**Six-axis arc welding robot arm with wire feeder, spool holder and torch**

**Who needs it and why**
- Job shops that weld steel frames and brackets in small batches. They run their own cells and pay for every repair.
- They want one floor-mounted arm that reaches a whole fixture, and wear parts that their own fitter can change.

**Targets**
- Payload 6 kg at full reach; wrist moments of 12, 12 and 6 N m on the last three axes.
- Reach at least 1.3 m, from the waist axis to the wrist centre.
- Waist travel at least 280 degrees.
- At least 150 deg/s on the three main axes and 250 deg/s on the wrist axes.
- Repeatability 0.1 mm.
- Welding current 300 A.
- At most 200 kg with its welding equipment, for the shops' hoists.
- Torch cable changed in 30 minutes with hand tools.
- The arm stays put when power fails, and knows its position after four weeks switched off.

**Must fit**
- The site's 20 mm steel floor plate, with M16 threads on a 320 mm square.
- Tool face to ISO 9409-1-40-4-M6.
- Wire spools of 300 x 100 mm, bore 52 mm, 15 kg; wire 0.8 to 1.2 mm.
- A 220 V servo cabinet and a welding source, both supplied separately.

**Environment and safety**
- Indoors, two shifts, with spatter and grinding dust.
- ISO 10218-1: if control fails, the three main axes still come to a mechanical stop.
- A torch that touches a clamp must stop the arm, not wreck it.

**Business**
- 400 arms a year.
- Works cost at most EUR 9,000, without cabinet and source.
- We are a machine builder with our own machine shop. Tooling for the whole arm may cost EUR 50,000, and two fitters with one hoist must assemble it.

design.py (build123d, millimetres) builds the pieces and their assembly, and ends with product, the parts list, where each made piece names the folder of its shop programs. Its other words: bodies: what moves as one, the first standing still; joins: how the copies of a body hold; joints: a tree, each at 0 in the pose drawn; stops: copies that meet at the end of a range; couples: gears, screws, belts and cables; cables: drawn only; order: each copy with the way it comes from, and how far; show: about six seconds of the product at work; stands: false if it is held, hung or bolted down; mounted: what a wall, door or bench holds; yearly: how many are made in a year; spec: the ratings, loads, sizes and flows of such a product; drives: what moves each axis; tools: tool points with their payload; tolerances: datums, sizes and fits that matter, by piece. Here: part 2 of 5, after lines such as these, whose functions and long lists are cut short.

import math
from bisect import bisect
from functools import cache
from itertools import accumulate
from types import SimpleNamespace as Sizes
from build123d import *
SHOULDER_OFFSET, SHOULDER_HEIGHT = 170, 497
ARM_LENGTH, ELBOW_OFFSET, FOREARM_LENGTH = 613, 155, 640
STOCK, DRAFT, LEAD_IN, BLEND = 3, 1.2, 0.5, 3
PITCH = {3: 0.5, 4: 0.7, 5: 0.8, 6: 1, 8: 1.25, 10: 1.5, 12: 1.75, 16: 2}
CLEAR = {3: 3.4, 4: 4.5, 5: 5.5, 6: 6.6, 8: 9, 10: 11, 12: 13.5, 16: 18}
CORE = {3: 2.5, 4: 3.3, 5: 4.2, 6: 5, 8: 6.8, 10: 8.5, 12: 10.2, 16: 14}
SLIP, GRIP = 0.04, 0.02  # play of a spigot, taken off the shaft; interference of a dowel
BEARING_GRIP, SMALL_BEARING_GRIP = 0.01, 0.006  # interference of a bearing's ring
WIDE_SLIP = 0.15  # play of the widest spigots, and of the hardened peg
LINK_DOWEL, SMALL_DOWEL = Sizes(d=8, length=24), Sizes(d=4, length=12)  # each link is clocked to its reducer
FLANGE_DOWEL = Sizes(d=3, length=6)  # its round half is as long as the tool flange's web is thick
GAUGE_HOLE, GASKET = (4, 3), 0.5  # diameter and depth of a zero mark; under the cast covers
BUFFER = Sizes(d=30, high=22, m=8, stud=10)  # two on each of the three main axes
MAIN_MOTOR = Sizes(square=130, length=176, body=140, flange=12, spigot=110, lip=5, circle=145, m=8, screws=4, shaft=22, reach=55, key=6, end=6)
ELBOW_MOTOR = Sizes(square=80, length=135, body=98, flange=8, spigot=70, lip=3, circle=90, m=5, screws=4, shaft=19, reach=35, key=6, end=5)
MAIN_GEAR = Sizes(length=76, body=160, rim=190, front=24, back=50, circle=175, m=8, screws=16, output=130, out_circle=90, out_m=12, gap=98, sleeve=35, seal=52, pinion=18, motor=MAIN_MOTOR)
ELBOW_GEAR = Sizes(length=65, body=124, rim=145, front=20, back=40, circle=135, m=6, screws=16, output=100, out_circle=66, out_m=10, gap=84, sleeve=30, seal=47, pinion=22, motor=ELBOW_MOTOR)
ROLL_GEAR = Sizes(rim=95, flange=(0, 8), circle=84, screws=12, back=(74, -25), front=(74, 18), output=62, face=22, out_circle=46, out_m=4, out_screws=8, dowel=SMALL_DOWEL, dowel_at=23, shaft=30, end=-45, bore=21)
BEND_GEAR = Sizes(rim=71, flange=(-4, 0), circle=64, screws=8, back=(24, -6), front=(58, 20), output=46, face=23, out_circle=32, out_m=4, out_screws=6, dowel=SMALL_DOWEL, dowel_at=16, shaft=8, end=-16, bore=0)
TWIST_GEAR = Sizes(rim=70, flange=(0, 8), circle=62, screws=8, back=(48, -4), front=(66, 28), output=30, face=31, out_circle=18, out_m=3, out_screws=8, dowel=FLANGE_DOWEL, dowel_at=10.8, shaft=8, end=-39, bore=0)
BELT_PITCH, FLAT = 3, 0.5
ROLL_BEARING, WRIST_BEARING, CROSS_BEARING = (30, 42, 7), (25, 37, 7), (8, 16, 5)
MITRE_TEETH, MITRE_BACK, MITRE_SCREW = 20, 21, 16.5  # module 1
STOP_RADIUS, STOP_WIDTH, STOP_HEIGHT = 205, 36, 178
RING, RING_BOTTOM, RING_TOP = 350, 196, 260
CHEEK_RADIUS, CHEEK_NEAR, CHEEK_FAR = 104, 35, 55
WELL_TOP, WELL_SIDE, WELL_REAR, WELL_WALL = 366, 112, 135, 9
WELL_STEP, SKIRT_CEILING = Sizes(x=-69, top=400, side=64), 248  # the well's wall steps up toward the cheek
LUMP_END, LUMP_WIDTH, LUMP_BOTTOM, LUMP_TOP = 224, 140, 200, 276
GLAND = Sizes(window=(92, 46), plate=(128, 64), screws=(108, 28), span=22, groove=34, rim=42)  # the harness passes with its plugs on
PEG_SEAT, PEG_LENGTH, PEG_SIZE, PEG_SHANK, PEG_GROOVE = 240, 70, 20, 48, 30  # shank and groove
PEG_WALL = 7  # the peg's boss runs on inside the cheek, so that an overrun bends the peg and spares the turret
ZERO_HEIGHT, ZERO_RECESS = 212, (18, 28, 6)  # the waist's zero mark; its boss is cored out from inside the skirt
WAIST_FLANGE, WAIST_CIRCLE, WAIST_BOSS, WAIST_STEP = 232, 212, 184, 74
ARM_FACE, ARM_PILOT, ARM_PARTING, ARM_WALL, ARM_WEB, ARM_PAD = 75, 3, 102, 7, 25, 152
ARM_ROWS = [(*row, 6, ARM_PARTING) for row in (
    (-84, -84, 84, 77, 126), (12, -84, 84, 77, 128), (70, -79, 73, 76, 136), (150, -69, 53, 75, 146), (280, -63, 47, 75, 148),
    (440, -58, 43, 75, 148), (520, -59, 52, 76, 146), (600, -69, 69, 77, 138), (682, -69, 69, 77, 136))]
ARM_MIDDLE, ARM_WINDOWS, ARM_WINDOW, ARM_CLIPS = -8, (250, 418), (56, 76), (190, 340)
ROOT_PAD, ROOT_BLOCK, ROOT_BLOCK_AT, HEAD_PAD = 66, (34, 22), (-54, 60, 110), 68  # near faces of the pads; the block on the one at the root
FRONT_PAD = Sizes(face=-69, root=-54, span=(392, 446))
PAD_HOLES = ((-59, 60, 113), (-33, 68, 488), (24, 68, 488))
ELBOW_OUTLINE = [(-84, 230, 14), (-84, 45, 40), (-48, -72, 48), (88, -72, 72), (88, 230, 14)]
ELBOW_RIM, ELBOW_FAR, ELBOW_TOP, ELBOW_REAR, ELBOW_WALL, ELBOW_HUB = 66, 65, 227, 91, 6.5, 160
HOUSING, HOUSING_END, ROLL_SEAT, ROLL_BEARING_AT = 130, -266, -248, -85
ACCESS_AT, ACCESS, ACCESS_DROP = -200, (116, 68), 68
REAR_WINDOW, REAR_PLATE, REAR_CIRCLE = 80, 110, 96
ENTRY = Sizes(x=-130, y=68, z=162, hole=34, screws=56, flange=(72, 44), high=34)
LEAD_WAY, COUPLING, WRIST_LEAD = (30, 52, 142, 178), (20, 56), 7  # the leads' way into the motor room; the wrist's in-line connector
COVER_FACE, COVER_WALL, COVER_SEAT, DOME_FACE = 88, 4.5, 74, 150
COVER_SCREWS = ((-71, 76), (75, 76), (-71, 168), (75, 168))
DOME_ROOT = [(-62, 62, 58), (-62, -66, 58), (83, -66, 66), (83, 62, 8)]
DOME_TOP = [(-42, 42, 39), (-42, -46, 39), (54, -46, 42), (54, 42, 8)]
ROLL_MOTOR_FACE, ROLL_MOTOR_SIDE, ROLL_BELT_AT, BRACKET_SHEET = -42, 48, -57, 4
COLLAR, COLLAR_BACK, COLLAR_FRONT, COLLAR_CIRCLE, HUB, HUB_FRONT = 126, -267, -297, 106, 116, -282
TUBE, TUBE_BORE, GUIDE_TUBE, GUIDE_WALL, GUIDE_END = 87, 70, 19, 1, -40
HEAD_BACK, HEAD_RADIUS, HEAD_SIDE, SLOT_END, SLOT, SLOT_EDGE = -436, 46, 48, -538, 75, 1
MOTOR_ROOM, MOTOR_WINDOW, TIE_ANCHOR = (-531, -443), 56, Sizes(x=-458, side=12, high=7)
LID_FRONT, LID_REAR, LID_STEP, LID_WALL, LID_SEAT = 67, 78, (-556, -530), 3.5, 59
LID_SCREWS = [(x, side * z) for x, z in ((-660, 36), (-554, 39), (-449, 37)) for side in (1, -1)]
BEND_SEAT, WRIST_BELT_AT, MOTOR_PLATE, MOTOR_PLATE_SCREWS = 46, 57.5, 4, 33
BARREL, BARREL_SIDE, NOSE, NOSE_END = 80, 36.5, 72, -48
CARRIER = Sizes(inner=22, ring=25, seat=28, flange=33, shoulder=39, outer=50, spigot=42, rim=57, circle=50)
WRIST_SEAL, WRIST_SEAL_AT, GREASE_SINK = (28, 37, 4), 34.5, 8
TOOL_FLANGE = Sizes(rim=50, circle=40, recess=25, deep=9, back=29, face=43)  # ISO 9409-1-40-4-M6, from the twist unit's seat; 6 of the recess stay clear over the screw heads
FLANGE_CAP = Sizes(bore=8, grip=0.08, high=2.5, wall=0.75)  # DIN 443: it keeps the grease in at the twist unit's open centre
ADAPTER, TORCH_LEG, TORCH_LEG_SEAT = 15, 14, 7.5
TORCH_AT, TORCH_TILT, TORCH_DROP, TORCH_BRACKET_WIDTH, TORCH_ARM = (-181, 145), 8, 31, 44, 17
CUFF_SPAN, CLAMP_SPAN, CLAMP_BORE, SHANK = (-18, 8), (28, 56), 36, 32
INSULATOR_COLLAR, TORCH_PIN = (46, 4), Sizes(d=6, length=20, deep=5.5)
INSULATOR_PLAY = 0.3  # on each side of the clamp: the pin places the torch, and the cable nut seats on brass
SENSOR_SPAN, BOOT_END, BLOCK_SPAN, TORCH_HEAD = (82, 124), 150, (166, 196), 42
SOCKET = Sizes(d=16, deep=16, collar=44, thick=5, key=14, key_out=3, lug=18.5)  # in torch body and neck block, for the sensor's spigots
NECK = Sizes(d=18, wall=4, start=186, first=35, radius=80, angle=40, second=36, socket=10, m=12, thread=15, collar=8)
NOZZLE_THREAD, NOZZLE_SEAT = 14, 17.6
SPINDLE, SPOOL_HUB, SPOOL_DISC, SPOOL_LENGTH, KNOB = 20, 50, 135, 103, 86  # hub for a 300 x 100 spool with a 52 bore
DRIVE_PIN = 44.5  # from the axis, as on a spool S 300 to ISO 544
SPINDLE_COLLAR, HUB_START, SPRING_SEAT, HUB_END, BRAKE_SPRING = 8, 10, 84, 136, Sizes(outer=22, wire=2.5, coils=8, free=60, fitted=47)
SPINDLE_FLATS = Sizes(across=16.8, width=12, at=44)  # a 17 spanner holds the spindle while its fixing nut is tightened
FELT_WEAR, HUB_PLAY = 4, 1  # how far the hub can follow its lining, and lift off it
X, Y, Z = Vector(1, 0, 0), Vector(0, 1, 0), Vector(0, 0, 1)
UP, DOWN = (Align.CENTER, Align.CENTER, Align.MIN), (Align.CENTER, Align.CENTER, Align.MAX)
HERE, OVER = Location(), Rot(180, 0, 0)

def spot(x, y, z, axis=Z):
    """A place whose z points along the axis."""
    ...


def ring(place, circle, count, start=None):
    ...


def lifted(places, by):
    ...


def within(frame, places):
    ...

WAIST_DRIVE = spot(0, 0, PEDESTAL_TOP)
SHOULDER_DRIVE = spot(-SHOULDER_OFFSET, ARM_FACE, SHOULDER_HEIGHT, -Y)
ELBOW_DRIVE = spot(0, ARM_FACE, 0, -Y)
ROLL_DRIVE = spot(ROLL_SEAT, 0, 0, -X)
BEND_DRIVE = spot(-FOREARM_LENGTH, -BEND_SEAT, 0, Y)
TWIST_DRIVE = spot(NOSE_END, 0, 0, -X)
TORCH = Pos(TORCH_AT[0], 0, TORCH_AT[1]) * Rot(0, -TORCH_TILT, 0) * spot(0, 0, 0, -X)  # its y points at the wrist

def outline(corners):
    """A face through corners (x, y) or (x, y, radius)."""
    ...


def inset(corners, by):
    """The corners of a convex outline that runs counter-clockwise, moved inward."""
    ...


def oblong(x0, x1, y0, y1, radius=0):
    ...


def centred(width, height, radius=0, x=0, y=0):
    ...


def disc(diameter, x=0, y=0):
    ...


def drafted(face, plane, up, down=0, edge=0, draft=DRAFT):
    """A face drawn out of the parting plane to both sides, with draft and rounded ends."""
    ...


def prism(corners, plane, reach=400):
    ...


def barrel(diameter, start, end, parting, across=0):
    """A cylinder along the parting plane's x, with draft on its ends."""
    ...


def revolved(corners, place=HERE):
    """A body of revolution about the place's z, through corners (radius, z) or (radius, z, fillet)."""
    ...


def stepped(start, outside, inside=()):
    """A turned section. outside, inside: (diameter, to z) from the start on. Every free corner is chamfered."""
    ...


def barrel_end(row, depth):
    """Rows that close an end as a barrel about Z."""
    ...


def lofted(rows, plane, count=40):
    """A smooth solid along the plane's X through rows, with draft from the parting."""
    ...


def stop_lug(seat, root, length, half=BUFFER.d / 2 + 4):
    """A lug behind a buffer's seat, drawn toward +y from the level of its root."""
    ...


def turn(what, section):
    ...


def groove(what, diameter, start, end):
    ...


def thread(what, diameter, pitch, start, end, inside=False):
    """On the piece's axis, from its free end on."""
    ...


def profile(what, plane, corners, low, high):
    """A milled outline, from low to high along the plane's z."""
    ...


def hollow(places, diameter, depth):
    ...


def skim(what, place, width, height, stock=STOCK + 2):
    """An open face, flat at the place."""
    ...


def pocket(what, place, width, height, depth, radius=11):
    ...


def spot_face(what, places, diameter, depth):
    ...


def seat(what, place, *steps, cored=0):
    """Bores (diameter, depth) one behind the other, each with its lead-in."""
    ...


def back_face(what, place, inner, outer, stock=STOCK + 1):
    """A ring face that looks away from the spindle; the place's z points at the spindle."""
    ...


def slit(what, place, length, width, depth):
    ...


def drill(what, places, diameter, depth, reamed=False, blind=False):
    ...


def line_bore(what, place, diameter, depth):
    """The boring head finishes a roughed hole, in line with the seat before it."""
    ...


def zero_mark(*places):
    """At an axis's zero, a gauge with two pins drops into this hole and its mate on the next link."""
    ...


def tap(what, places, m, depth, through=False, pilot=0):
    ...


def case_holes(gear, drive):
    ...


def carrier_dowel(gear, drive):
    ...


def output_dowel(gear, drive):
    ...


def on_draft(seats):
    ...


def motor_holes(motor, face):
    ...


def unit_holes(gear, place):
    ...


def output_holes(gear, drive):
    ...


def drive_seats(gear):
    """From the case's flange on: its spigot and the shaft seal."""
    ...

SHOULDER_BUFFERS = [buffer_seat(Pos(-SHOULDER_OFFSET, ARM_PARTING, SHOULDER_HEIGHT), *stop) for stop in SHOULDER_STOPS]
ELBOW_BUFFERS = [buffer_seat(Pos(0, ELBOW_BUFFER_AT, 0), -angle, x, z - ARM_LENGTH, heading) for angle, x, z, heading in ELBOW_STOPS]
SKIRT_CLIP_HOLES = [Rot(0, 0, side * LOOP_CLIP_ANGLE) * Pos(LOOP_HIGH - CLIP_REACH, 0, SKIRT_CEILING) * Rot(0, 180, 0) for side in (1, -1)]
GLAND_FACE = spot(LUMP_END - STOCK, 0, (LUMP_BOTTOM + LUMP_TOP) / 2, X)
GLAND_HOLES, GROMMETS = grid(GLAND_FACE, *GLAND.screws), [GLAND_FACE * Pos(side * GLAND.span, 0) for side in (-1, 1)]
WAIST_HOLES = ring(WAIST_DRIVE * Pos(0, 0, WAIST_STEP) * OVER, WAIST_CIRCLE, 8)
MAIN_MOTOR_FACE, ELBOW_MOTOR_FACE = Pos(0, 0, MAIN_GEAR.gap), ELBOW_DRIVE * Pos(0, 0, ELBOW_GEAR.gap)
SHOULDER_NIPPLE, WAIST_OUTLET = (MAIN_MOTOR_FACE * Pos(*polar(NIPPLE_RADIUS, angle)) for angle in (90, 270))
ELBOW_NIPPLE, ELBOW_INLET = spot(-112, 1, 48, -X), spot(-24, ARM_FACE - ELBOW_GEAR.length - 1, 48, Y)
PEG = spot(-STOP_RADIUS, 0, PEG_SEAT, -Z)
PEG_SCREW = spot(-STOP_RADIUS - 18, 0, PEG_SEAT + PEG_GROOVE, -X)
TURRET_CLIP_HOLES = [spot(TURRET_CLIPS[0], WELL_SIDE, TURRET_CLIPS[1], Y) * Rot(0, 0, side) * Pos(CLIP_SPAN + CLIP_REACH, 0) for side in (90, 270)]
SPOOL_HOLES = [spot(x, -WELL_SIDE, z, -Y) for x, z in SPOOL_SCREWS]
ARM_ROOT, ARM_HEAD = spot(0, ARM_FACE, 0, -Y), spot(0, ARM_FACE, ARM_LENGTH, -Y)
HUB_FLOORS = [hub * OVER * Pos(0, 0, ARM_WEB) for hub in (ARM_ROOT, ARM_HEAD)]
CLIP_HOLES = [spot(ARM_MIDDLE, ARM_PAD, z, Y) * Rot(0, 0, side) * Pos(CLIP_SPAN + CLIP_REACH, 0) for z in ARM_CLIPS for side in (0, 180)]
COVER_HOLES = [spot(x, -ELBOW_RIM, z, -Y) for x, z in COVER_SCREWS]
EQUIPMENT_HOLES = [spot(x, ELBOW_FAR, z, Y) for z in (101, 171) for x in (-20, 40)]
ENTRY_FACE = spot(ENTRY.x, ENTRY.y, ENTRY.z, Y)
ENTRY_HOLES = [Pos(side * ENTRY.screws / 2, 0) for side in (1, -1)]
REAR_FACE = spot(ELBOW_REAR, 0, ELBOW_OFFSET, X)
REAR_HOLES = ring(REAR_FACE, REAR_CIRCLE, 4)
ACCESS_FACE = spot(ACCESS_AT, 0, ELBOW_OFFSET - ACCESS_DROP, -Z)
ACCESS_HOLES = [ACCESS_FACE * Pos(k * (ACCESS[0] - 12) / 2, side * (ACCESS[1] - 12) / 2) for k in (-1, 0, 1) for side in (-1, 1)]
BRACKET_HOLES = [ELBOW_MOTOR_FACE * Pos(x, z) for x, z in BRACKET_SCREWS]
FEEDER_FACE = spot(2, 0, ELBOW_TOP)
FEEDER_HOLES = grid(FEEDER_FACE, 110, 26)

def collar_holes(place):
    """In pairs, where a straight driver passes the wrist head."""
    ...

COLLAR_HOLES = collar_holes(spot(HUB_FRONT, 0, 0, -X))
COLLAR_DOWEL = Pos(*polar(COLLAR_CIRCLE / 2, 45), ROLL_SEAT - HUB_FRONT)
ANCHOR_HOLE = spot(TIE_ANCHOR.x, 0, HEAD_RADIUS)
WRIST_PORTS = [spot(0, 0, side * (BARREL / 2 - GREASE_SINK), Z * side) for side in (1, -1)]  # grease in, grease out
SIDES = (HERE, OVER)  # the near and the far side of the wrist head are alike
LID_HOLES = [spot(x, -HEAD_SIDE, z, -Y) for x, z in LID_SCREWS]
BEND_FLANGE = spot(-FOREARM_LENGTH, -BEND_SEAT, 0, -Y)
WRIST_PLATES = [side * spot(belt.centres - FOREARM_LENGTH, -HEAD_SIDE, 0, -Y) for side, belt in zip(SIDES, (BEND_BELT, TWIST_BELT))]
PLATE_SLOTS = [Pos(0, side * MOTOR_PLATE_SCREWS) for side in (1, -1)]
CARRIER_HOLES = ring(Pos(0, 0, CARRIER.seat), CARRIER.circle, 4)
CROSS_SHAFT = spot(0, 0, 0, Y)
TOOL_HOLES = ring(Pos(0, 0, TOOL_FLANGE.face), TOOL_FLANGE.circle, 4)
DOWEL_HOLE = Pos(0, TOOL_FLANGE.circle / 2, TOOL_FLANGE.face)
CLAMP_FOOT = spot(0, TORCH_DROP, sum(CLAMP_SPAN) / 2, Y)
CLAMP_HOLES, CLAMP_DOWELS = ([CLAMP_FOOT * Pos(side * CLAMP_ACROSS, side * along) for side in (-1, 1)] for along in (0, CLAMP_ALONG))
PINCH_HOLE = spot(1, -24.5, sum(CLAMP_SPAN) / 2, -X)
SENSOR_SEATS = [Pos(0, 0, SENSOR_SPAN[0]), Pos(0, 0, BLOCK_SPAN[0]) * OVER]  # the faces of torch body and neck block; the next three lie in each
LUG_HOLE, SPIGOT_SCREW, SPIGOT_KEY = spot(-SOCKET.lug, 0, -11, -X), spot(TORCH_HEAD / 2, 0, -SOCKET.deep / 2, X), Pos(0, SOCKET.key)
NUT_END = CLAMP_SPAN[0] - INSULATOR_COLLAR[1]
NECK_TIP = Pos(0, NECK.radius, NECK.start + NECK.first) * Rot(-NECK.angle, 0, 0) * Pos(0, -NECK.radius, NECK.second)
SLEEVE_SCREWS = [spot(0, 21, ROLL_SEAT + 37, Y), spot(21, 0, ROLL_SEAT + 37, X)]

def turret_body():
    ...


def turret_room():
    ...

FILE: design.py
@cache
def cheek_room():
    with BuildPart() as room:
        extrude(Plane.XZ.offset(CHEEK_NEAR - 10) * outline([(-196, 272, 8), (-80, 272, 8), (-80, 440), (-252, 440), (-234, 328, 40)]), 20 - CHEEK_NEAR - CHEEK_FAR)
        add(drafted(outline([(-284, 338, 4), (-220, 338, 4), (-220, 446, 4), (-300, 446, 4)]), Plane.XZ, 18, 26, edge=3))  # window
        with Locations(spot(-SHOULDER_OFFSET, 0, SHOULDER_HEIGHT, Y)):
            Cylinder(CHEEK_RADIUS + 2, 200, mode=Mode.SUBTRACT)
        half = PEG_SIZE / 2 + PEG_WALL
        boss = oblong(-STOP_RADIUS - 2 * half, half - STOP_RADIUS, PEG_SEAT, PEG_SEAT + PEG_SHANK + PEG_WALL, 6)
        add(drafted(outline(boss), Plane.XZ, CHEEK_NEAR, half, edge=3), mode=Mode.SUBTRACT)  # boss of the stop peg
    return room.part


@cache
def shoulder_pockets():
    """The reducer's seat and the motor's recess are cast under size."""
    gear = MAIN_GEAR
    rim, body, back, floor = gear.rim / 2 - STOCK, gear.body / 2 - STOCK, gear.back - STOCK, gear.length - STOCK
    return [revolved([(0, 10), (rim + 0.6, 10), (rim - 0.6, back), (body + 0.5, back), (body - 0.5, floor), (0, floor)], SHOULDER_DRIVE),
            revolved([(0, gear.gap + STOCK), (rim - 1, gear.gap + STOCK), (rim, gear.gap + 20), (0, gear.gap + 20)], SHOULDER_DRIVE)]


@cache
def make_turret():
    gear, shroud, recess = MAIN_GEAR, MAIN_GEAR.back - ARM_FACE + CHEEK_FAR, CHEEK_NEAR + ARM_FACE - MAIN_GEAR.gap
    with BuildPart() as turret:
        add(turret_body())
        add([turret_room(), cheek_room(), *shoulder_pockets()], mode=Mode.SUBTRACT)
        skim("rim of the skirt", spot(0, 0, RING_BOTTOM, -Z), RING + 20, RING + 20, 9)
        waist = WAIST_DRIVE * Pos(0, 0, WAIST_STEP) * OVER
        spot_face("seat of the waist flange", [waist * Pos(0, 0, STOCK + 1)], WAIST_FLANGE + 4, STOCK + 1)
        seat("pilot of the waist flange", waist, (WAIST_BOSS, 30), cored=170)
        tap("waist flange", WAIST_HOLES, 8, 18)
        spot_face("seat of the stop peg", [PEG * Pos(0, 0, 3)], 24, 3)
        seat("stop peg", PEG, (PEG_SIZE, PEG_SHANK))
        tap("set screw of the peg", [PEG_SCREW], 5, 9, through=True)
        tap("clips", TURRET_CLIP_HOLES, 6, WELL_WALL, through=True)
        spot_face("seats of the loop clips", lifted(SKIRT_CLIP_HOLES, 18), 26, 18)
        tap("loop clips", SKIRT_CLIP_HOLES, 6, RING_TOP + 2 - SKIRT_CEILING, through=True)
        tap("buffers", on_draft(SHOULDER_BUFFERS), BUFFER.m, BUFFER.stud + 1)
        seat("shoulder reducer", SHOULDER_DRIVE * Pos(0, 0, gear.back - shroud) * OVER, (gear.rim + 2, shroud), *((d, deep + shroud) for d, deep in drive_seats(gear)))
        tap("shoulder reducer", case_holes(gear, SHOULDER_DRIVE), gear.m, 16)
        seat("shoulder motor", SHOULDER_DRIVE * Pos(0, 0, gear.gap + recess), (gear.rim + 2, recess), (MAIN_MOTOR.spigot, recess + MAIN_MOTOR.lip + 1))
        tap("shoulder motor", motor_holes(MAIN_MOTOR, SHOULDER_DRIVE * MAIN_MOTOR_FACE), MAIN_MOTOR.m, 15)
        tap("grease nipple", [SHOULDER_DRIVE * SHOULDER_NIPPLE], 6, 8)
        drill("grease way", [SHOULDER_DRIVE * SHOULDER_NIPPLE], CORE[6], gear.gap - gear.length - 1)
        tap("transport eye", [spot(-192, -CHEEK_NEAR, 302, -Y)], 12, 10, through=True)
        skim("pad of the spool bracket", spot(54, -WELL_SIDE, 319, -Y), 180, 108)
        tap("spool bracket", SPOOL_HOLES, 8, WELL_WALL + 6, through=True)
        skim("face of the gland", GLAND_FACE, LUMP_WIDTH + 10, LUMP_TOP - LUMP_BOTTOM + 10)
        pocket("harness window", GLAND_FACE, *GLAND.window, 10)
        tap("gland plates", GLAND_HOLES, 5, 9, through=True)
        zero_mark(spot(0, -RING / 2 - 8, ZERO_HEIGHT, -Y), spot(-273, 45, SHOULDER_HEIGHT, -X))
    return turret.part


ARM_PLANE = Plane((0, 0, 0), x_dir=Z, z_dir=Y)
ARM_SPLIT = Plane.XZ.offset(-ARM_PARTING)


@cache
def upper_arm_body():
    first, last = ARM_ROWS[0], ARM_ROWS[-1]
    rows = [*barrel_end(first, first[2]), *ARM_ROWS[1:-1], *barrel_end(last, -last[2])[::-1]]
    with BuildPart() as arm:
        add(lofted(rows, ARM_PLANE))
        for z, gear in ((0, MAIN_GEAR), (ARM_LENGTH, ELBOW_GEAR)):
            add(drafted(disc(gear.output + 26, 0, z), ARM_SPLIT.offset(8), ARM_PARTING - 8 - ARM_FACE + 3 + STOCK))
            add(drafted(disc(gear.out_circle + 32, 0, z), ARM_SPLIT.offset(-45), 45 + ARM_PARTING - ARM_FACE - ARM_WEB - STOCK, draft=2), mode=Mode.SUBTRACT)
        for z in ARM_CLIPS:  # pads of the cable clips
            add(drafted(outline(centred(92, 26, 8, ARM_MIDDLE, z)), ARM_SPLIT.offset(-10), 0, ARM_PAD + STOCK - ARM_PARTING - 10, draft=2))
        # Raised pads at both ends, and the pad on the front
        add(drafted(outline([(-56, 462, 4), (41, 462, 4), (50, 506, 4), (-2, 520, 20), (-58, 500, 4)]), ARM_SPLIT.offset(6), ARM_PARTING - 6 - 72, edge=2, draft=2))
        for corners in ([(-50, 476, 3), (-16, 472, 3), (-12, 508, 3), (-52, 496, 3)], [(8, 472, 3), (38, 476, 3), (43, 500, 3), (4, 510, 3)]):
            add(drafted(outline(corners), ARM_SPLIT.offset(26), ARM_PARTING - 26 - HEAD_PAD, draft=3))
        add(drafted(outline([(-76, 84, 4), (-20, 104, 4), (34, 102, 4), (30, 122, 4), (-36, 138, 6), (-70, 124, 4)]), ARM_SPLIT.offset(6), ARM_PARTING - 6 - ROOT_PAD, draft=2))
        add(drafted(outline(centred(*ROOT_BLOCK, 3)), Plane(spot(ROOT_BLOCK_AT[0], ROOT_PAD + 1, ROOT_BLOCK_AT[2], -Y) * Rot(0, 0, 20)), ROOT_PAD + 1 - ROOT_BLOCK_AT[1], draft=2))
        add(drafted(outline(oblong(FRONT_PAD.face, FRONT_PAD.root, *FRONT_PAD.span, 4)), ARM_SPLIT, 15, 15, edge=2, draft=3))
    return arm.part


@cache
def upper_arm_room():
    rows = [(x, y0 + ARM_WALL, y1 - ARM_WALL, z0 + ARM_WALL, z1 - ARM_WALL, 5, mid) for x, y0, y1, z0, z1, _, mid in ARM_ROWS[2:-2]]
    with BuildPart() as room:
        add(lofted([(116, -66, 53, 84, 134, 5, ARM_PARTING), *rows[1:-1], (536, -53, 47, 84, 137, 5, ARM_PARTING)], ARM_PLANE, 12))
        for z in ARM_WINDOWS:  # the windows carry the core
            add(drafted(outline(centred(*ARM_WINDOW, 22, ARM_MIDDLE, z)), ARM_SPLIT.offset(8), 62, draft=2))
    return room.part


@cache
def make_upper_arm():
    with BuildPart() as arm:
        add(upper_arm_body())
        add(upper_arm_room(), mode=Mode.SUBTRACT)
        for place, gear in ((ARM_ROOT, MAIN_GEAR), (ARM_HEAD, ELBOW_GEAR)):
            spot_face("face of the hub", [place * Pos(0, 0, ARM_PILOT + STOCK + 1)], gear.output + 30, STOCK + 1)
            seat("pilot of the carrier", place * Pos(0, 0, ARM_PILOT), (gear.output, ARM_PILOT))
            drill("carrier screws", ring(place, gear.out_circle, 6), CLEAR[gear.out_m], ARM_WEB)
            drill("dowel", [carrier_dowel(gear, place) * OVER], LINK_DOWEL.d, ARM_WEB, reamed=True)
            spot_face("seat of the carrier screws", [place * OVER * Pos(0, 0, ARM_WEB + STOCK + 1)], gear.out_circle + 27, STOCK + 1)
        tap("grease outlets", HUB_FLOORS, 6, 9)
        drill("grease ways", HUB_FLOORS, CORE[6], ARM_WEB)
        drill("holes in the pads", [spot(*hole, -Y) for hole in PAD_HOLES], 6, 6, blind=True)
        zero_mark(spot(ARM_ROWS[0][1], ARM_PARTING, 0, -X), spot(ARM_ROWS[-1][2], ARM_PARTING, ARM_LENGTH, X))
        for z in ARM_CLIPS:
            skim("pad of the clips", spot(ARM_MIDDLE, ARM_PAD, z, Y), 100, 34)
        tap("clips", CLIP_HOLES, 6, 12)
    return arm.part


def elbow_section(rim, far, top, shoulder):
    """Seen from behind, the housing's top is cut back on both sides."""
    return [(-rim, -100), (far, -100), (far, shoulder, 12), (24, top, 20), (0, top + 0.6), (-24, top, 20), (-rim, shoulder - 3)]


ROLL_AXIS = spot(0, 0, ELBOW_OFFSET, X)


@cache
def elbow_housing_body():
    rim, end = ELBOW_RIM + STOCK, HOUSING_END - STOCK
    with BuildPart() as housing:
        add(drafted(outline(ELBOW_OUTLINE), Plane.XZ, rim + 1, ELBOW_FAR + 1))
        add(prism(elbow_section(rim, ELBOW_FAR, ELBOW_TOP - 3, 191), Plane.YZ), mode=Mode.INTERSECT)
        add(barrel(HOUSING - 1, end - 1.5, -80, Plane.XZ, ELBOW_OFFSET))
        fillet(housing.edges(Select.NEW), BLEND + 1)
        add(drafted(outline([(-70, 14), (-70, 104), (-128, 104), (-114, 78, 10), (-114, 42, 8), (-106, 20, 8)]), Plane.XZ, 28, 56))  # lug of the grease nipple
        add(drafted(outline(centred(ACCESS[0] + 2, 30, 3, ACCESS_AT, ELBOW_OFFSET - ACCESS_DROP - STOCK + 15)), Plane.XZ, ACCESS[1] / 2, ACCESS[1] / 2))
        fillet(housing.edges(Select.NEW), BLEND)
        add(drafted(outline([(-136, 104, 7), (-136, 72, 10), (-104, 54, 7), (-104, 104, 7)]), Plane.XZ, 13, 13, edge=5))  # boss between access pad and lug
        add(drafted(disc(ELBOW_HUB + 3), Plane.XZ, 6, ARM_FACE - 8, edge=3))
        add(drafted(outline(oblong(-68, 72, ELBOW_TOP - 12, ELBOW_TOP + STOCK, 3)), Plane.XZ, 22, 22))  # pad of the feeder
        add([stop_lug(seat, 0, 40) for seat in ELBOW_BUFFERS])
        add(drafted(outline(centred(*ENTRY.flange, 12, ENTRY.x, ENTRY.z)), Plane.XZ.offset(-40), 0, ENTRY.y + STOCK - 40))  # pad of the harness entry
        add(barrel(REAR_PLATE + 2, 80, ELBOW_REAR + STOCK + 0.5, Plane.XZ, ELBOW_OFFSET))
        floor, rim = ELBOW_GEAR.length - STOCK, ELBOW_GEAR.rim / 2 - STOCK
        back, body = ELBOW_GEAR.back - STOCK, ELBOW_GEAR.body / 2 - STOCK
        add(revolved([(0, 0), (rim + 0.7, 0), (rim - 0.7, back), (body + 0.5, back), (body - 0.5, floor), (0, floor)], ELBOW_DRIVE), mode=Mode.SUBTRACT)
    return housing.part


@cache
def elbow_room():
    floor = ELBOW_GEAR.gap - ARM_FACE + STOCK
    with BuildPart() as room:
        add(drafted(outline(inset(ELBOW_OUTLINE, ELBOW_WALL)), Plane.XZ, ELBOW_RIM + 36, ELBOW_FAR))
        shoulder = [(-ELBOW_RIM - 34, -100), (ELBOW_FAR - 7, -100), (ELBOW_FAR - 7, 186, 10), (20, ELBOW_TOP - 14, 12), (-20, ELBOW_TOP - 14, 12), (-ELBOW_RIM, 181), (-ELBOW_RIM - 34, 180)]
        add(prism(shoulder, Plane.YZ), mode=Mode.INTERSECT)
        add(drafted(disc(ELBOW_HUB + 4), Plane.XZ.offset(floor), 0, 90, draft=0), mode=Mode.SUBTRACT)  # the hub
        add(drafted(outline([(-100, -100), (100, -100), (100, 30), (0, 30), (-40, 59, 5), (-100, 59)]), Plane.XZ.offset(floor), 0, 90, draft=0), mode=Mode.SUBTRACT)
        for x, z in COVER_SCREWS:
            add(drafted(outline(centred(26, 14, 6.5, x + math.copysign(6, x), z)), Plane.XZ.offset(ELBOW_RIM - 18), 18 + STOCK, draft=0), mode=Mode.SUBTRACT)
        hollow([ROLL_AXIS * Pos(0, 0, ROLL_BEARING_AT + 7 + STOCK)], 56, 12)
        extrude(Plane.YZ.offset(ROLL_BEARING_AT - 15) * outline(oblong(*LEAD_WAY, 8)), 30)
    return room.part


@cache
def housing_room():
    bore, neck = HOUSING / 2 - 7, ROLL_GEAR.back[0] / 2 - STOCK
    return revolved([(0, HOUSING_END - 46), (neck, HOUSING_END - 45), (neck, ROLL_SEAT + 16), (bore, ROLL_SEAT + 16, 6), (bore, ROLL_BEARING_AT - 7, 6), (0, ROLL_BEARING_AT - 7)], ROLL_AXIS)


@cache
def make_elbow_housing():
    gear, shroud, recess = ELBOW_GEAR, ELBOW_GEAR.back - 8, ROLL_SEAT - HOUSING_END
    with BuildPart() as housing:
        add(elbow_housing_body())
        add([elbow_room(), housing_room()], mode=Mode.SUBTRACT)
        tap("equipment holes", EQUIPMENT_HOLES, 6, 7, through=True)
        tap("buffers", on_draft(ELBOW_BUFFERS), BUFFER.m, BUFFER.stud + 1)
        pocket("pad of the harness entry", ENTRY_FACE * Pos(0, 0, STOCK + 1), ENTRY.flange[0] + 6, ENTRY.flange[1] + 6, STOCK + 1, 15)
        seat("harness entry", ENTRY_FACE, (ENTRY.hole, 16))
        tap("harness fitting", within(ENTRY_FACE, ENTRY_HOLES), 5, 12, through=True)
        skim("rim", spot(2, -ELBOW_RIM, 70, -Y), 184, 300)
        tap("cover", COVER_HOLES, 5, 10)
        pocket("floor for the motors", ELBOW_MOTOR_FACE * Pos(3, 19, STOCK + 1), 106, 132, STOCK + 1, 22)
        seat("pilot of the elbow motor", ELBOW_MOTOR_FACE, (ELBOW_MOTOR.spigot, ELBOW_MOTOR.lip + 1))
        tap("elbow motor and bracket", motor_holes(ELBOW_MOTOR, ELBOW_MOTOR_FACE) + BRACKET_HOLES, 5, 10)
        seat("elbow reducer", ELBOW_DRIVE * Pos(0, 0, gear.back - shroud) * OVER, (gear.rim + 2, shroud), *((d, deep + shroud) for d, deep in drive_seats(gear)))
        tap("elbow reducer", case_holes(gear, ELBOW_DRIVE), gear.m, 12)
        front = spot(HOUSING_END, 0, ELBOW_OFFSET, -X)
        skim("front", front, HOUSING + 6, HOUSING + 6, STOCK + 3)
        seat("roll reducer", front, (ROLL_GEAR.rim + 2, recess), (ROLL_GEAR.back[0], recess + 17), cored=60)
        tap("roll reducer", unit_holes(ROLL_GEAR, front * Pos(0, 0, -recess)), 3, 7)
        spot_face("seat of the nipple", [ELBOW_NIPPLE * Pos(0, 0, 3)], 18, 3)
        way = ELBOW_INLET.position.X - ELBOW_NIPPLE.position.X + 4
        tap("grease nipple and way", [ELBOW_NIPPLE], 10, 12, pilot=way)
        add(revolved([(0, -way), (0, -way - 0.3 * CORE[10]), (CORE[10] / 2, -way)], ELBOW_NIPPLE), mode=Mode.SUBTRACT)  # the drill's point
        drill("grease inlet", [ELBOW_INLET], CORE[6], ELBOW_INLET.position.Y - ELBOW_NIPPLE.position.Y)
        skim("rear pad", REAR_FACE, REAR_PLATE + 8, REAR_PLATE + 8)
        seat("rear window", REAR_FACE, (REAR_WINDOW, 13))
        tap("rear plate", REAR_HOLES, 4, 11, through=True)
        bearing = ROLL_AXIS * Pos(0, 0, ROLL_BEARING_AT + 7)
        spot_face("face of the bearing boss", [bearing * Pos(0, 0, STOCK + 1)], 50, STOCK + 1)
        seat("roll shaft bearing, roughed", bearing, (ROLL_BEARING[1] - 0.4, 15))
        line_bore("roll shaft bearing", bearing * Pos(0, 0, -15) * OVER, ROLL_BEARING[1] - BEARING_GRIP, 16)  # K7, with no shoulder: warm, the seat opens and the ring floats
        skim("access pad", ACCESS_FACE, ACCESS[0] + 8, ACCESS[1] + 6)
        pocket("access window", ACCESS_FACE * Pos(10, 0), 64, 36, 15)
        tap("access cover", ACCESS_HOLES, 4, 8)
        skim("pad of the feeder", FEEDER_FACE, 150, 50)
        tap("feeder bracket", FEEDER_HOLES, 6, 14, through=True)
        zero_mark(spot(87, 52, 0, X), spot(HOUSING_END + 8, 0, ELBOW_OFFSET + (HOUSING - 1) / 2))
    return housing.part


@cache
def cover_shell(wall):
    """The elbow cover's outside, or with a wall its inside."""
    def level(corners, y):
        return Plane.XZ.offset(y) * outline(corners)
    lower = ELBOW_OUTLINE[1:4]
    rim = inset([(-84, 193, 14), *lower, (88, 193, 14)], 1.3 + wall * 1.2)
    face = inset([(-84, 162, 14), *lower, (88, 162, 14)], 2.6 + wall * 0.9)
    with BuildPart() as shell:
        loft([level(rim, ELBOW_RIM - STOCK), level(face, COVER_FACE - wall)], ruled=True)
        fillet(shell.faces().sort_by(Axis.Y)[0].edges(), 5 - wall / 2)
        loft([level(inset(DOME_ROOT, wall + 1), COVER_FACE - wall - 4), level(inset(DOME_TOP, wall), DOME_FACE - wall)], ruled=True)
        fillet(shell.faces().sort_by(Axis.Y)[0].edges(), 4 - wall / 2)
    return shell.part


@cache
def elbow_cover_room():
    with BuildPart() as room:
        add(cover_shell(COVER_WALL))
        for x, z in COVER_SCREWS:
            boss = centred(28, 16, 7.5, x + math.copysign(6, x), z)
            add(drafted(outline(boss), Plane.XZ.offset(COVER_FACE), 0, COVER_FACE - ELBOW_RIM + STOCK, draft=2), mode=Mode.SUBTRACT)
    return room.part


@cache
def make_elbow_cover():
    with BuildPart() as cover:
        add(cover_shell(0))
        add(elbow_cover_room(), mode=Mode.SUBTRACT)
        skim("joint face", spot(2, -ELBOW_RIM - GASKET, 60, Y), 184, 280)
        drill("screws", [hole * OVER for hole in COVER_HOLES], CLEAR[5], COVER_SEAT - ELBOW_RIM)
        spot_face("counterbores", lifted(COVER_HOLES, COVER_FACE - ELBOW_RIM), 10, COVER_FACE - COVER_SEAT)
    return cover.part


def head_outline(back):
    front = -FOREARM_LENGTH - HEAD_RADIUS
    return [(front, -HEAD_RADIUS, HEAD_RADIUS), (back, -HEAD_RADIUS, 12), (back, HEAD_RADIUS, 12), (front, HEAD_RADIUS, HEAD_RADIUS)]


@cache
def forearm_body():
    side, tip, back = HEAD_SIDE + STOCK, -FOREARM_LENGTH - HEAD_RADIUS - 6, COLLAR_BACK + STOCK
    fork = [(tip, -side), (HEAD_BACK, -side, 3), (HEAD_BACK, side, 3), (tip, side), (tip, SLOT / 2), (SLOT_END, SLOT / 2, 6), (SLOT_END, -SLOT / 2, 6), (tip, -SLOT / 2)]
    with BuildPart() as forearm:
        add(drafted(outline(fork), Plane.XY, HEAD_RADIUS + 2, HEAD_RADIUS + 2))
        add(prism(head_outline(HEAD_BACK + 1), Plane.XZ), mode=Mode.INTERSECT)
        fillet([edge for edge in forearm.edges() if (at := edge @ 0.5).X < SLOT_END + 2 and abs(at.Y) < HEAD_SIDE and abs(at.Z) > 0.6 * HEAD_RADIUS], SLOT_EDGE)
        add(barrel(TUBE, HEAD_BACK - 8, COLLAR_FRONT, Plane.XY))
        add(barrel(COLLAR, COLLAR_FRONT - STOCK - 0.5, back + 1.5, Plane.XY))
    return forearm.part


@cache
def forearm_room():
    with BuildPart() as room:
        add(revolved([(0, MOTOR_ROOM[1] - 6), (TUBE_BORE / 2, MOTOR_ROOM[1] - 6), (TUBE_BORE / 2, COLLAR_BACK + 45), (0, COLLAR_BACK + 46)], spot(0, 0, 0, X)))
        add(drafted(outline(oblong(*MOTOR_ROOM, -36, 36, 6)), Plane.XY, HEAD_RADIUS - 6, HEAD_RADIUS - 6, edge=5))
        add(drafted(outline(oblong(MOTOR_ROOM[0] + 0.5, MOTOR_ROOM[1] - 0.5, -78, 78, 4)), Plane.XY, MOTOR_WINDOW / 2, MOTOR_WINDOW / 2, edge=3))
    return room.part


@cache
def make_forearm():
    with BuildPart() as forearm:
        add(forearm_body())
        add(forearm_room(), mode=Mode.SUBTRACT)
        for side, plate in zip(SIDES, WRIST_PLATES):
            skim("joint face of the cover", side * spot(-562, -HEAD_SIDE, 0, -Y), 260, 100)
            seat("cheek", side * BEND_FLANGE * Pos(0, 0, HEAD_SIDE - BEND_SEAT), (BEND_GEAR.rim + 0.6, HEAD_SIDE - BEND_SEAT), (BEND_GEAR.front[0], 12))
            tap("flange in the cheek", unit_holes(BEND_GEAR, side * BEND_FLANGE), 3, BEND_SEAT - SLOT / 2, through=True)
            tap("cover", within(side, LID_HOLES), 3, 6)
            tap("motor plate", within(plate, PLATE_SLOTS), 4, 8)
        back = spot(COLLAR_BACK, 0, 0, X)
        skim("back of the collar", back, COLLAR + 6, COLLAR + 6, STOCK + 3)
        seat("pilot of the hub", back, (HUB, COLLAR_BACK - HUB_FRONT), cored=60)
        back_face("front of the collar", spot(COLLAR_FRONT, 0, 0, X), TUBE + 5, COLLAR)
        drill("collar screws", [hole * OVER for hole in COLLAR_HOLES], CLEAR[5], HUB_FRONT - COLLAR_FRONT)
        drill("dowel", [ROLL_DRIVE * COLLAR_DOWEL * OVER], SMALL_DOWEL.d, SMALL_DOWEL.length / 2 + 1, reamed=True, blind=True)
        drill("tie anchor", [ANCHOR_HOLE], CLEAR[4], 6)
        zero_mark(spot(COLLAR_FRONT + 7, 0, COLLAR / 2), spot(-FOREARM_LENGTH, -(SLOT / 2 + HEAD_SIDE) / 2, HEAD_RADIUS))
    return forearm.part


@cache
def lid_shell(wall):
    """The wrist cover's outside, or with a wall its inside."""
    steps = [(-700, -HEAD_SIDE + STOCK), (-700, wall - LID_FRONT), (LID_STEP[0] + wall / 5, wall - LID_FRONT), (LID_STEP[1] + wall / 5, wall - LID_REAR), (-420, wall - LID_REAR), (-420, -HEAD_SIDE + STOCK)]
    with BuildPart() as shell:
        add(drafted(outline(inset(head_outline(HEAD_BACK - 1), wall)), Plane.XZ.offset(HEAD_SIDE - STOCK), LID_REAR - HEAD_SIDE + STOCK + 1, draft=2))
        add(prism(steps, Plane.XY), mode=Mode.INTERSECT)
        crown = [face for face in shell.faces() if face.normal_at().Y < -0.8]
        fillet([edge for face in crown for edge in face.edges() if abs(edge.center().Z) > 1 or not LID_STEP[0] - 1 < edge.center().X < LID_STEP[1] + 1], 6 - wall)
    return shell.part


@cache
def wrist_cover_room():
    with BuildPart() as room:
        add(lid_shell(LID_WALL))
        for x, z in LID_SCREWS:
            boss = centred(24, 24, 5.5, x + 6.3, z + math.copysign(6.3, z)) if x > HEAD_BACK - 20 else centred(11.4, 24, 5.5, x, z + math.copysign(6.3, z))
            add(drafted(outline(boss), Plane.XZ.offset(LID_REAR), 0, LID_REAR - HEAD_SIDE + STOCK, draft=1.5), mode=Mode.SUBTRACT)
    return room.part


@cache
def make_wrist_cover():
    with BuildPart() as cover:
        add(lid_shell(0))
        add(wrist_cover_room(), mode=Mode.SUBTRACT)
        skim("joint face", spot(-562, -HEAD_SIDE - GASKET, 0, Y), 260, 100)
        drill("screws", [hole * OVER for hole in LID_HOLES], CLEAR[3], LID_SEAT - HEAD_SIDE)
        spot_face("counterbores", lifted(LID_HOLES, LID_REAR - HEAD_SIDE), 6.5, LID_REAR - LID_SEAT)
    return cover.part


@cache
def wrist_body_body():
    side = BARREL_SIDE + STOCK
    with BuildPart() as body:
        add(drafted(disc(BARREL), Plane.XZ, side, side))
        add(revolved([(0, 5), (NOSE / 2, 5), (NOSE / 2, STOCK - 1 - NOSE_END), (0, STOCK + 1.5 - NOSE_END)], spot(0, 0, 0, -X)))
        add(revolved([(0, 1), (17, 1, 4), (18, CARRIER.seat + STOCK), (26, CARRIER.seat + STOCK), (27, side + 1), (0, side + 1)], CROSS_SHAFT), mode=Mode.SUBTRACT)
        add(revolved([(0, 28), (26, 28, 3), (27, side + 1), (0, side + 1)], CROSS_SHAFT * OVER), mode=Mode.SUBTRACT)
    return body.part

@cache
def make_wrist_body():
    output, web = BEND_SEAT - BEND_GEAR.face, 6
    near, far = spot(0, -BARREL_SIDE, 0, -Y), spot(0, BARREL_SIDE, 0, Y)
    with BuildPart() as body:
        add(wrist_body_body())
        skim("near side", near, BARREL + 6, BARREL + 6)
        seat("bend reducer", near, (BEND_GEAR.front[0] + 2, BARREL_SIDE - output - 2), (BEND_GEAR.output, BARREL_SIDE - output))
        drill("output screws", ring(spot(0, -output, 0, -Y), BEND_GEAR.out_circle, BEND_GEAR.out_screws), CLEAR[4], web)
        drill("dowel", [output_dowel(BEND_GEAR, Pos(FOREARM_LENGTH, 0, 0) * BEND_DRIVE) * OVER], SMALL_DOWEL.d - GRIP, web, reamed=True)
        skim("far side", far, BARREL + 6, BARREL + 6)
        seat("bevel carrier", far, (CARRIER.rim + 3, BARREL_SIDE - CARRIER.seat), (CARRIER.spigot, BARREL_SIDE + output - web))
        tap("bevel carrier", within(CROSS_SHAFT, CARRIER_HOLES), 3, 6)
        skim("nose", TWIST_DRIVE, NOSE + 6, NOSE + 6)
        seat("twist reducer", TWIST_DRIVE, (TWIST_GEAR.back[0], 4.5), (28, 34))
        tap("twist reducer", unit_holes(TWIST_GEAR, TWIST_DRIVE), 3, 7)
        spot_face("seats of nipple and outlet", lifted(WRIST_PORTS, GREASE_SINK), 16, GREASE_SINK)
        tap("grease nipple and outlet", WRIST_PORTS, 6, (BARREL - CARRIER.spigot) / 2 - GREASE_SINK + 1, through=True)
        zero_mark(spot(0, -28, BARREL / 2 - 0.5), spot(NOSE_END + 6, 0, NOSE / 2))
    return body.part


# ======== Turned and milled pieces

@cache
def make_waist_flange():
    gear = MAIN_GEAR
    bores = [(d, gear.back + deep) for d, deep in drive_seats(gear)]
    bores[-1] = (bores[-1][0], gear.gap - MAIN_MOTOR.lip - 1)
    with BuildPart() as flange:
        turn("flange", stepped(gear.back, [(WAIST_FLANGE, WAIST_STEP), (WAIST_BOSS - WIDE_SLIP, gear.gap)], [*bores, (MAIN_MOTOR.spigot, gear.gap)]))
        tap("reducer", case_holes(gear, HERE), gear.m, 16)
        drill("turret screws", ring(Pos(0, 0, gear.back) * OVER, WAIST_CIRCLE, len(WAIST_HOLES)), CLEAR[8], WAIST_STEP - gear.back)
        tap("motor", motor_holes(MAIN_MOTOR, MAIN_MOTOR_FACE), MAIN_MOTOR.m, 15)
        tap("grease outlet", [WAIST_OUTLET], 6, 9)
        drill("grease way", [WAIST_OUTLET], CORE[6], gear.gap - gear.length - 1)
    return flange.part


@cache
def make_stop_peg():
    with BuildPart() as peg:
        r = (PEG_SIZE - WIDE_SLIP) / 2
        turn("peg", [(0, -PEG_SHANK), (r - 1, -PEG_SHANK), (r, 1 - PEG_SHANK), (r, 18), (6.5, PEG_LENGTH - 1), (5.5, PEG_LENGTH), (0, PEG_LENGTH)])
        groove("groove for the set screw", PEG_SIZE - 3, -PEG_GROOVE - 3, -PEG_GROOVE + 3)
    return peg.part


@cache
def make_roll_shaft():
    socket, back = ROLL_SEAT - ROLL_GEAR.end, ROLL_BELT_AT + 8
    with BuildPart() as shaft:
        turn("shaft", stepped(socket - 18, [(42, socket + 5), (33, ROLL_BEARING_AT), (ROLL_BEARING[0] + BEARING_GRIP, ROLL_BEARING_AT + 8), (30 - SLIP, back)], [(ROLL_GEAR.shaft, socket), (22, back)]))
        tap("set screws", SLEEVE_SCREWS, 5, 7, through=True)
        pocket("flat for the pulley", spot(0, 15 + 1, ROLL_BELT_AT - 11, Y), 24, 12, 1 + FLAT, 5.5)
    return shaft.part


@cache
def make_roll_hub():
    back, front = ROLL_SEAT - COLLAR_BACK, ROLL_SEAT - HUB_FRONT
    with BuildPart() as hub:
        turn("hub", stepped(back, [(HUB - WIDE_SLIP, front)], [(ROLL_GEAR.output, ROLL_GEAR.face), (GUIDE_TUBE - 0.09, front)]))
        drill("output screws", lifted(output_holes(ROLL_GEAR, HERE), front - ROLL_GEAR.face), CLEAR[4], front - ROLL_GEAR.face)
        tap("collar", collar_holes(Pos(0, 0, front)), 5, front - back, through=True)
        drill("dowel of the output", lifted([output_dowel(ROLL_GEAR, HERE)], front - ROLL_GEAR.face), SMALL_DOWEL.d - GRIP, front - ROLL_GEAR.face, reamed=True)
        drill("dowel of the collar", [COLLAR_DOWEL], SMALL_DOWEL.d - GRIP, SMALL_DOWEL.length / 2, reamed=True, blind=True)
    return hub.part


@cache
def make_guide_tube():
    """It keeps the wrist's leads off the spinning roll shaft."""
    with BuildPart() as tube:
        Cylinder(GUIDE_TUBE / 2, GUIDE_END - HUB_FRONT, align=UP)
        Cylinder(GUIDE_TUBE / 2 - GUIDE_WALL, GUIDE_END - HUB_FRONT, align=UP, mode=Mode.SUBTRACT)
    return tube.part


@cache
def make_bevel_carrier():
    c, seat_size, width = CARRIER, CROSS_BEARING[1], CROSS_BEARING[2]
    with BuildPart() as carrier:
        turn("carrier", stepped(c.inner, [(c.spigot - SLIP, c.seat), (c.rim, c.flange), (WRIST_SEAL[0], c.shoulder), (WRIST_BEARING[0] + BEARING_GRIP, c.outer)], [(seat_size, c.inner + width), (13.5, c.outer - width), (seat_size, c.outer)]))
        groove("groove of the O-ring", c.spigot - 2.4, c.ring - 1, c.ring + 1)
        drill("screws", lifted(CARRIER_HOLES, c.flange - c.seat), CLEAR[3], c.flange - c.seat)
    return carrier.part


@cache
def make_cross_shaft():
    end = WRIST_BELT_AT + 4.5
    with BuildPart() as shaft:
        turn("shaft", stepped(9, [(8 - SLIP, MITRE_BACK), (10.4, CARRIER.inner), (CROSS_BEARING[0] + SMALL_BEARING_GRIP, CARRIER.outer), (8 - SLIP, end)]))
        for z in (MITRE_SCREW, WRIST_BELT_AT):
            pocket("flat", spot(0, 5, z, Y), 12, 6, 1 + FLAT, 2.8)
    return shaft.part


@cache
def make_bearing_cap():
    with BuildPart() as cap:
        turn("cap", stepped(WRIST_SEAL_AT - BEND_SEAT, [(WRIST_SEAL[1] + 6, -8), (BEND_GEAR.front[0] - SLIP, 0), (BEND_GEAR.rim, 4)], [(WRIST_BEARING[1] - BEARING_GRIP, 0), (33, 4)]))
        drill("screws", unit_holes(BEND_GEAR, Pos(0, 0, 4)), CLEAR[3], 4)
    return cap.part


@cache
def make_tool_flange():
    """ISO 9409-1-40-4-M6."""
    f, floor = TOOL_FLANGE, TOOL_FLANGE.face - TOOL_FLANGE.deep
    with BuildPart() as flange:
        turn("flange", stepped(f.back, [(f.rim, f.face)], [(TWIST_GEAR.output, TWIST_GEAR.face), (FLANGE_CAP.bore, floor), (f.recess, f.face)]))
        drill("output screws", lifted(output_holes(TWIST_GEAR, HERE), floor - TWIST_GEAR.face), CLEAR[3], floor - TWIST_GEAR.face)
        tap("tool", TOOL_HOLES, 6, f.face - f.back, through=True)
        drill("dowel of the output", lifted([output_dowel(TWIST_GEAR, HERE)], floor - TWIST_GEAR.face), FLANGE_DOWEL.d - GRIP, floor - TWIST_GEAR.face, reamed=True)
        drill("dowel of the tool, H7", [DOWEL_HOLE], 6, f.face - f.back, reamed=True)
        zero_mark(spot(0, -f.rim / 2, (f.back + f.face) / 2, -Y))
    return flange.part


@cache
def make_torch_adapter():
    f, front = TOOL_FLANGE, TOOL_FLANGE.face + ADAPTER
    with BuildPart() as adapter:
        turn("adapter", stepped(f.face - 5.5, [(f.recess - SLIP, f.face), (f.rim + 2, front), (f.recess - SLIP, front + 3)]))
        drill("screws", lifted(TOOL_HOLES, ADAPTER), CLEAR[6], ADAPTER)
        drill("dowel", lifted([DOWEL_HOLE], ADAPTER), 6 - GRIP, ADAPTER, reamed=True)
    return adapter.part


@cache
def make_torch_bracket():
    def beside_torch(along, drop, radius):
        point = (TORCH * Pos(0, drop, along)).position
        return point.X, point.Z, radius
    back = NOSE_END - TOOL_FLANGE.face - ADAPTER
    front, end = back - TORCH_LEG, CLAMP_SPAN[1] + 2
    top, under = beside_torch(end, TORCH_DROP, 2), beside_torch(end, TORCH_DROP + TORCH_ARM, 2)
    rise = math.tan(math.radians(TORCH_TILT))
    corners = [(back, -27, 2), (back, top[1] + (back - top[0]) * rise, 30), top, under, (front, under[1] + (front - under[0]) * rise, 16), (front, -27, 2)]
    with BuildPart() as bracket:
        profile("crank", Plane.XZ, corners, -TORCH_BRACKET_WIDTH / 2, TORCH_BRACKET_WIDTH / 2)
        face = TWIST_DRIVE * Pos(0, 0, ADAPTER)
        seat("pilot of the adapter", face * Pos(0, 0, TOOL_FLANGE.face) * OVER, (TOOL_FLANGE.recess, 3.5))
        drill("flange screws", [face * hole * OVER for hole in TOOL_HOLES], CLEAR[6], TORCH_LEG)
        spot_face("counterbores", lifted(within(face, TOOL_HOLES), TORCH_LEG), 11, TORCH_LEG - TORCH_LEG_SEAT)
        drill("dowel", [face * DOWEL_HOLE * OVER], 6, TORCH_LEG, reamed=True)
        drill("clamp screws", [TORCH * hole * OVER for hole in CLAMP_HOLES], CLEAR[5], TORCH_ARM)
        drill("clamp dowels", [TORCH * hole * OVER for hole in CLAMP_DOWELS], SMALL_DOWEL.d, TORCH_ARM, reamed=True)
    return bracket.part


@cache
def make_torch_clamp():
    half = [(22, TORCH_DROP, 1), (25, 24, 2), (25, -8, 2), (11, -20, 9), (11, -30, 2)]
    low, high = CLAMP_SPAN
    with BuildPart() as clamp:
        profile("collar", Plane.XY, half[::-1] + [(-x, y, r) for x, y, r in half], low, high)
        seat("bore", Pos(0, 0, high), (CLAMP_BORE, high - low))
        tap("bracket", CLAMP_HOLES, 5, 9.5)
        drill("dowels", CLAMP_DOWELS, SMALL_DOWEL.d - GRIP, SMALL_DOWEL.length / 2, reamed=True, blind=True)
        drill("torch pin", [CLAMP_FOOT], TORCH_PIN.d, TORCH_DROP - CLAMP_BORE / 2 + 1, reamed=True)
        spot_face("seat of the pinch screw", [PINCH_HOLE * Pos(0, 0, 16)], 8, 4.5)
        drill("pinch screw", [PINCH_HOLE * Pos(0, 0, 11.5)], CLEAR[4], 10.5)
        tap("pinch screw", [PINCH_HOLE], 4, 10, through=True)
        slit("slit", spot(0, -30, (low + high) / 2, -Y) * Rot(0, 0, 90), high - low + 8, 3, 13)
    return clamp.part


def below_foot(radius):
    """On the torch pin's line, so far from the torch's axis."""
    return CLAMP_FOOT * Pos(0, 0, radius - TORCH_DROP)


@cache
def make_torch_insulator():
    (low, high), (collar, thick) = CLAMP_SPAN, INSULATOR_COLLAR
    with BuildPart() as sleeve:
        turn("sleeve", stepped(low - thick / 2, [(CLAMP_BORE, high + INSULATOR_PLAY), (collar, high + thick)], [(SHANK, high + thick)]))
        drill("torch pin", [below_foot(CLAMP_BORE / 2)], TORCH_PIN.d + 0.5, 3)
    return sleeve.part


@cache
def make_insulating_collar():
    """It laps over the sleeve's rear end, between the live cable nut and the clamp."""
    collar, thick = INSULATOR_COLLAR
    with BuildPart() as washer:
        turn("collar", stepped(NUT_END + INSULATOR_PLAY, [(collar, NUT_END + thick)], [(SHANK + 0.3, NUT_END + thick / 2), (CLAMP_BORE + 0.2, NUT_END + thick)]))
    return washer.part


def sensor_socket(face):
    """A key clocks the sensor's spigot, a set screw locks it, and the jumper's lug lies opposite."""
    drill("key", [face * SPIGOT_KEY], SMALL_DOWEL.d - GRIP, SMALL_DOWEL.length - SOCKET.key_out, reamed=True, blind=True)
    tap("set screw", [face * SPIGOT_SCREW], 6, (TORCH_HEAD - SOCKET.d) / 2 + 1, through=True)
    spot_face("seat of the lug", lifted([face * LUG_HOLE], 3), 20, 3)
    tap("lug", [face * LUG_HOLE], 8, SOCKET.lug - SOCKET.d / 2 + 1.5, through=True)


@cache
def make_torch_body():
    start, end = NUT_END, SENSOR_SPAN[0]
    with BuildPart() as body:
        turn("body", stepped(start - 12, [(24, start), (SHANK + 0.06, CLAMP_SPAN[1] + INSULATOR_COLLAR[1]), (TORCH_HEAD, end)], [(8, end - SOCKET.deep), (SOCKET.d, end)]))
        groove("thread relief", 21.8, start - 3, start)
        thread("cable nut", 24, 1.5, start - 12, start - 3)
        drill("torch pin", lifted([below_foot(SHANK / 2)], 0.5), TORCH_PIN.d, TORCH_PIN.deep + 0.5, reamed=True, blind=True)
        sensor_socket(SENSOR_SEATS[0])
    return body.part


@cache
def make_neck_block():
    start, end = BLOCK_SPAN
    with BuildPart() as block:
        turn("block", stepped(start, [(TORCH_HEAD, end - 6), (34, end)], [(SOCKET.d, start + SOCKET.deep), (8, NECK.start), (NECK.d + 0.1, end)]))
        sensor_socket(SENSOR_SEATS[1])
    return block.part


def along_neck(outside, bore, short=0):
    start, bend = Vector(0, 0, NECK.start + short), Vector(0, 0, NECK.start + NECK.first)
    with BuildPart() as neck:
        with BuildLine() as path:
            Line(start, bend)
            arc = TangentArc(bend, (NECK_TIP * Pos(0, 0, -NECK.second)).position, tangent=Z)
            Line(arc @ 1, NECK_TIP.position)
        with BuildSketch(Plane.XY.offset(start.Z)):
            Circle(outside / 2)
            Circle(bore / 2, mode=Mode.SUBTRACT)
        sweep(path=path.wire())
    return neck.part


@cache
def make_torch_neck():
    with BuildPart() as neck:
        add(along_neck(NECK.d, NECK.d - 2 * NECK.wall))
        hollow([NECK_TIP], NECK.m, NECK.thread)  # tapped for the diffuser
    return neck.part


@cache
def make_gas_diffuser():
    seat, stud = -NECK.collar, -NECK.collar - NECK.thread + 2
    with BuildPart() as diffuser:
        turn("diffuser", stepped(stud, [(NECK.m, seat), (22, 6), (NOZZLE_THREAD, 18), (10, 36)], [(5, 36)]))
        groove("thread relief", NECK.m - 2.5, seat - 3, seat)
        thread("neck", NECK.m, PITCH[NECK.m], stud, seat - 3)
        groove("thread relief", NOZZLE_THREAD - 1.5, 6, 8)
        thread("nozzle", NOZZLE_THREAD, 1, 18, 8)
        thread("contact tip", 6, 1, 36, 27, inside=True)
        drill("gas ports", [spot(5, 0, 22, X)], 2.5, 10)
        drill("pin spanner", [spot(-11, 0, -1, -X)], 4, 4, blind=True)
    return diffuser.part


@cache
def make_gas_nozzle():
    with BuildPart() as nozzle:
        r = NOZZLE_SEAT / 2
        turn("nozzle", [(r + 0.3, 8), (9.7, 8), (10, 8.3), (10, 52), (7.8, 70), (6, 70), (6, 61), (7.5, 50), (7.5, 20), (r, 20), (r, 8.3)])
    return nozzle.part


@cache
def make_spindle():
    end = HUB_END + 17
    with BuildPart() as spindle:
        turn("spindle", stepped(-35, [(16, 0), (24, 2.2), (60, SPINDLE_COLLAR), (SPINDLE - 0.2, SPRING_SEAT - FELT_WEAR), (12, end)]))
        thread("fixing nut", 16, PITCH[16], -35, -8)
        thread("brake nut", 12, PITCH[12], end, end - 30)
        for side in (1, -1):
            pocket("spanner flat", spot(0, side * SPINDLE / 2, SPINDLE_FLATS.at, Y * side), 24, SPINDLE_FLATS.width, (SPINDLE - SPINDLE_FLATS.across) / 2, 5.5)
    return spindle.part


@cache
def make_spool_hub():
    shoulder = HUB_START + 6 + SPOOL_LENGTH
    with BuildPart() as hub:
        turn("hub", stepped(HUB_START, [(SPOOL_DISC, HUB_START + 6), (SPOOL_HUB, shoulder), (36, HUB_END)], [(SPINDLE, SPRING_SEAT), (25, HUB_END)]))
        groove("thread relief", 33.2, shoulder, shoulder + 4)
        thread("spool nut", 36, 2, HUB_END, shoulder + 4)
        drill("drive pin", [Pos(0, DRIVE_PIN, HUB_START + 6)], CLEAR[5], 6)
    return hub.part


@cache
def make_spool_nut():
    back = HUB_START + 6 + SPOOL_LENGTH
    with BuildPart() as nut:
        turn("nut", stepped(back, [(KNOB, back + 26)], [(34, back + 18), (40, back + 26)]))
        thread("hub", 36, 2, back, back + 18, inside=True)
        spot_face("finger grips", ring(Pos(0, 0, back + 26), KNOB + 10, 8), 20, 20)
    return nut.part
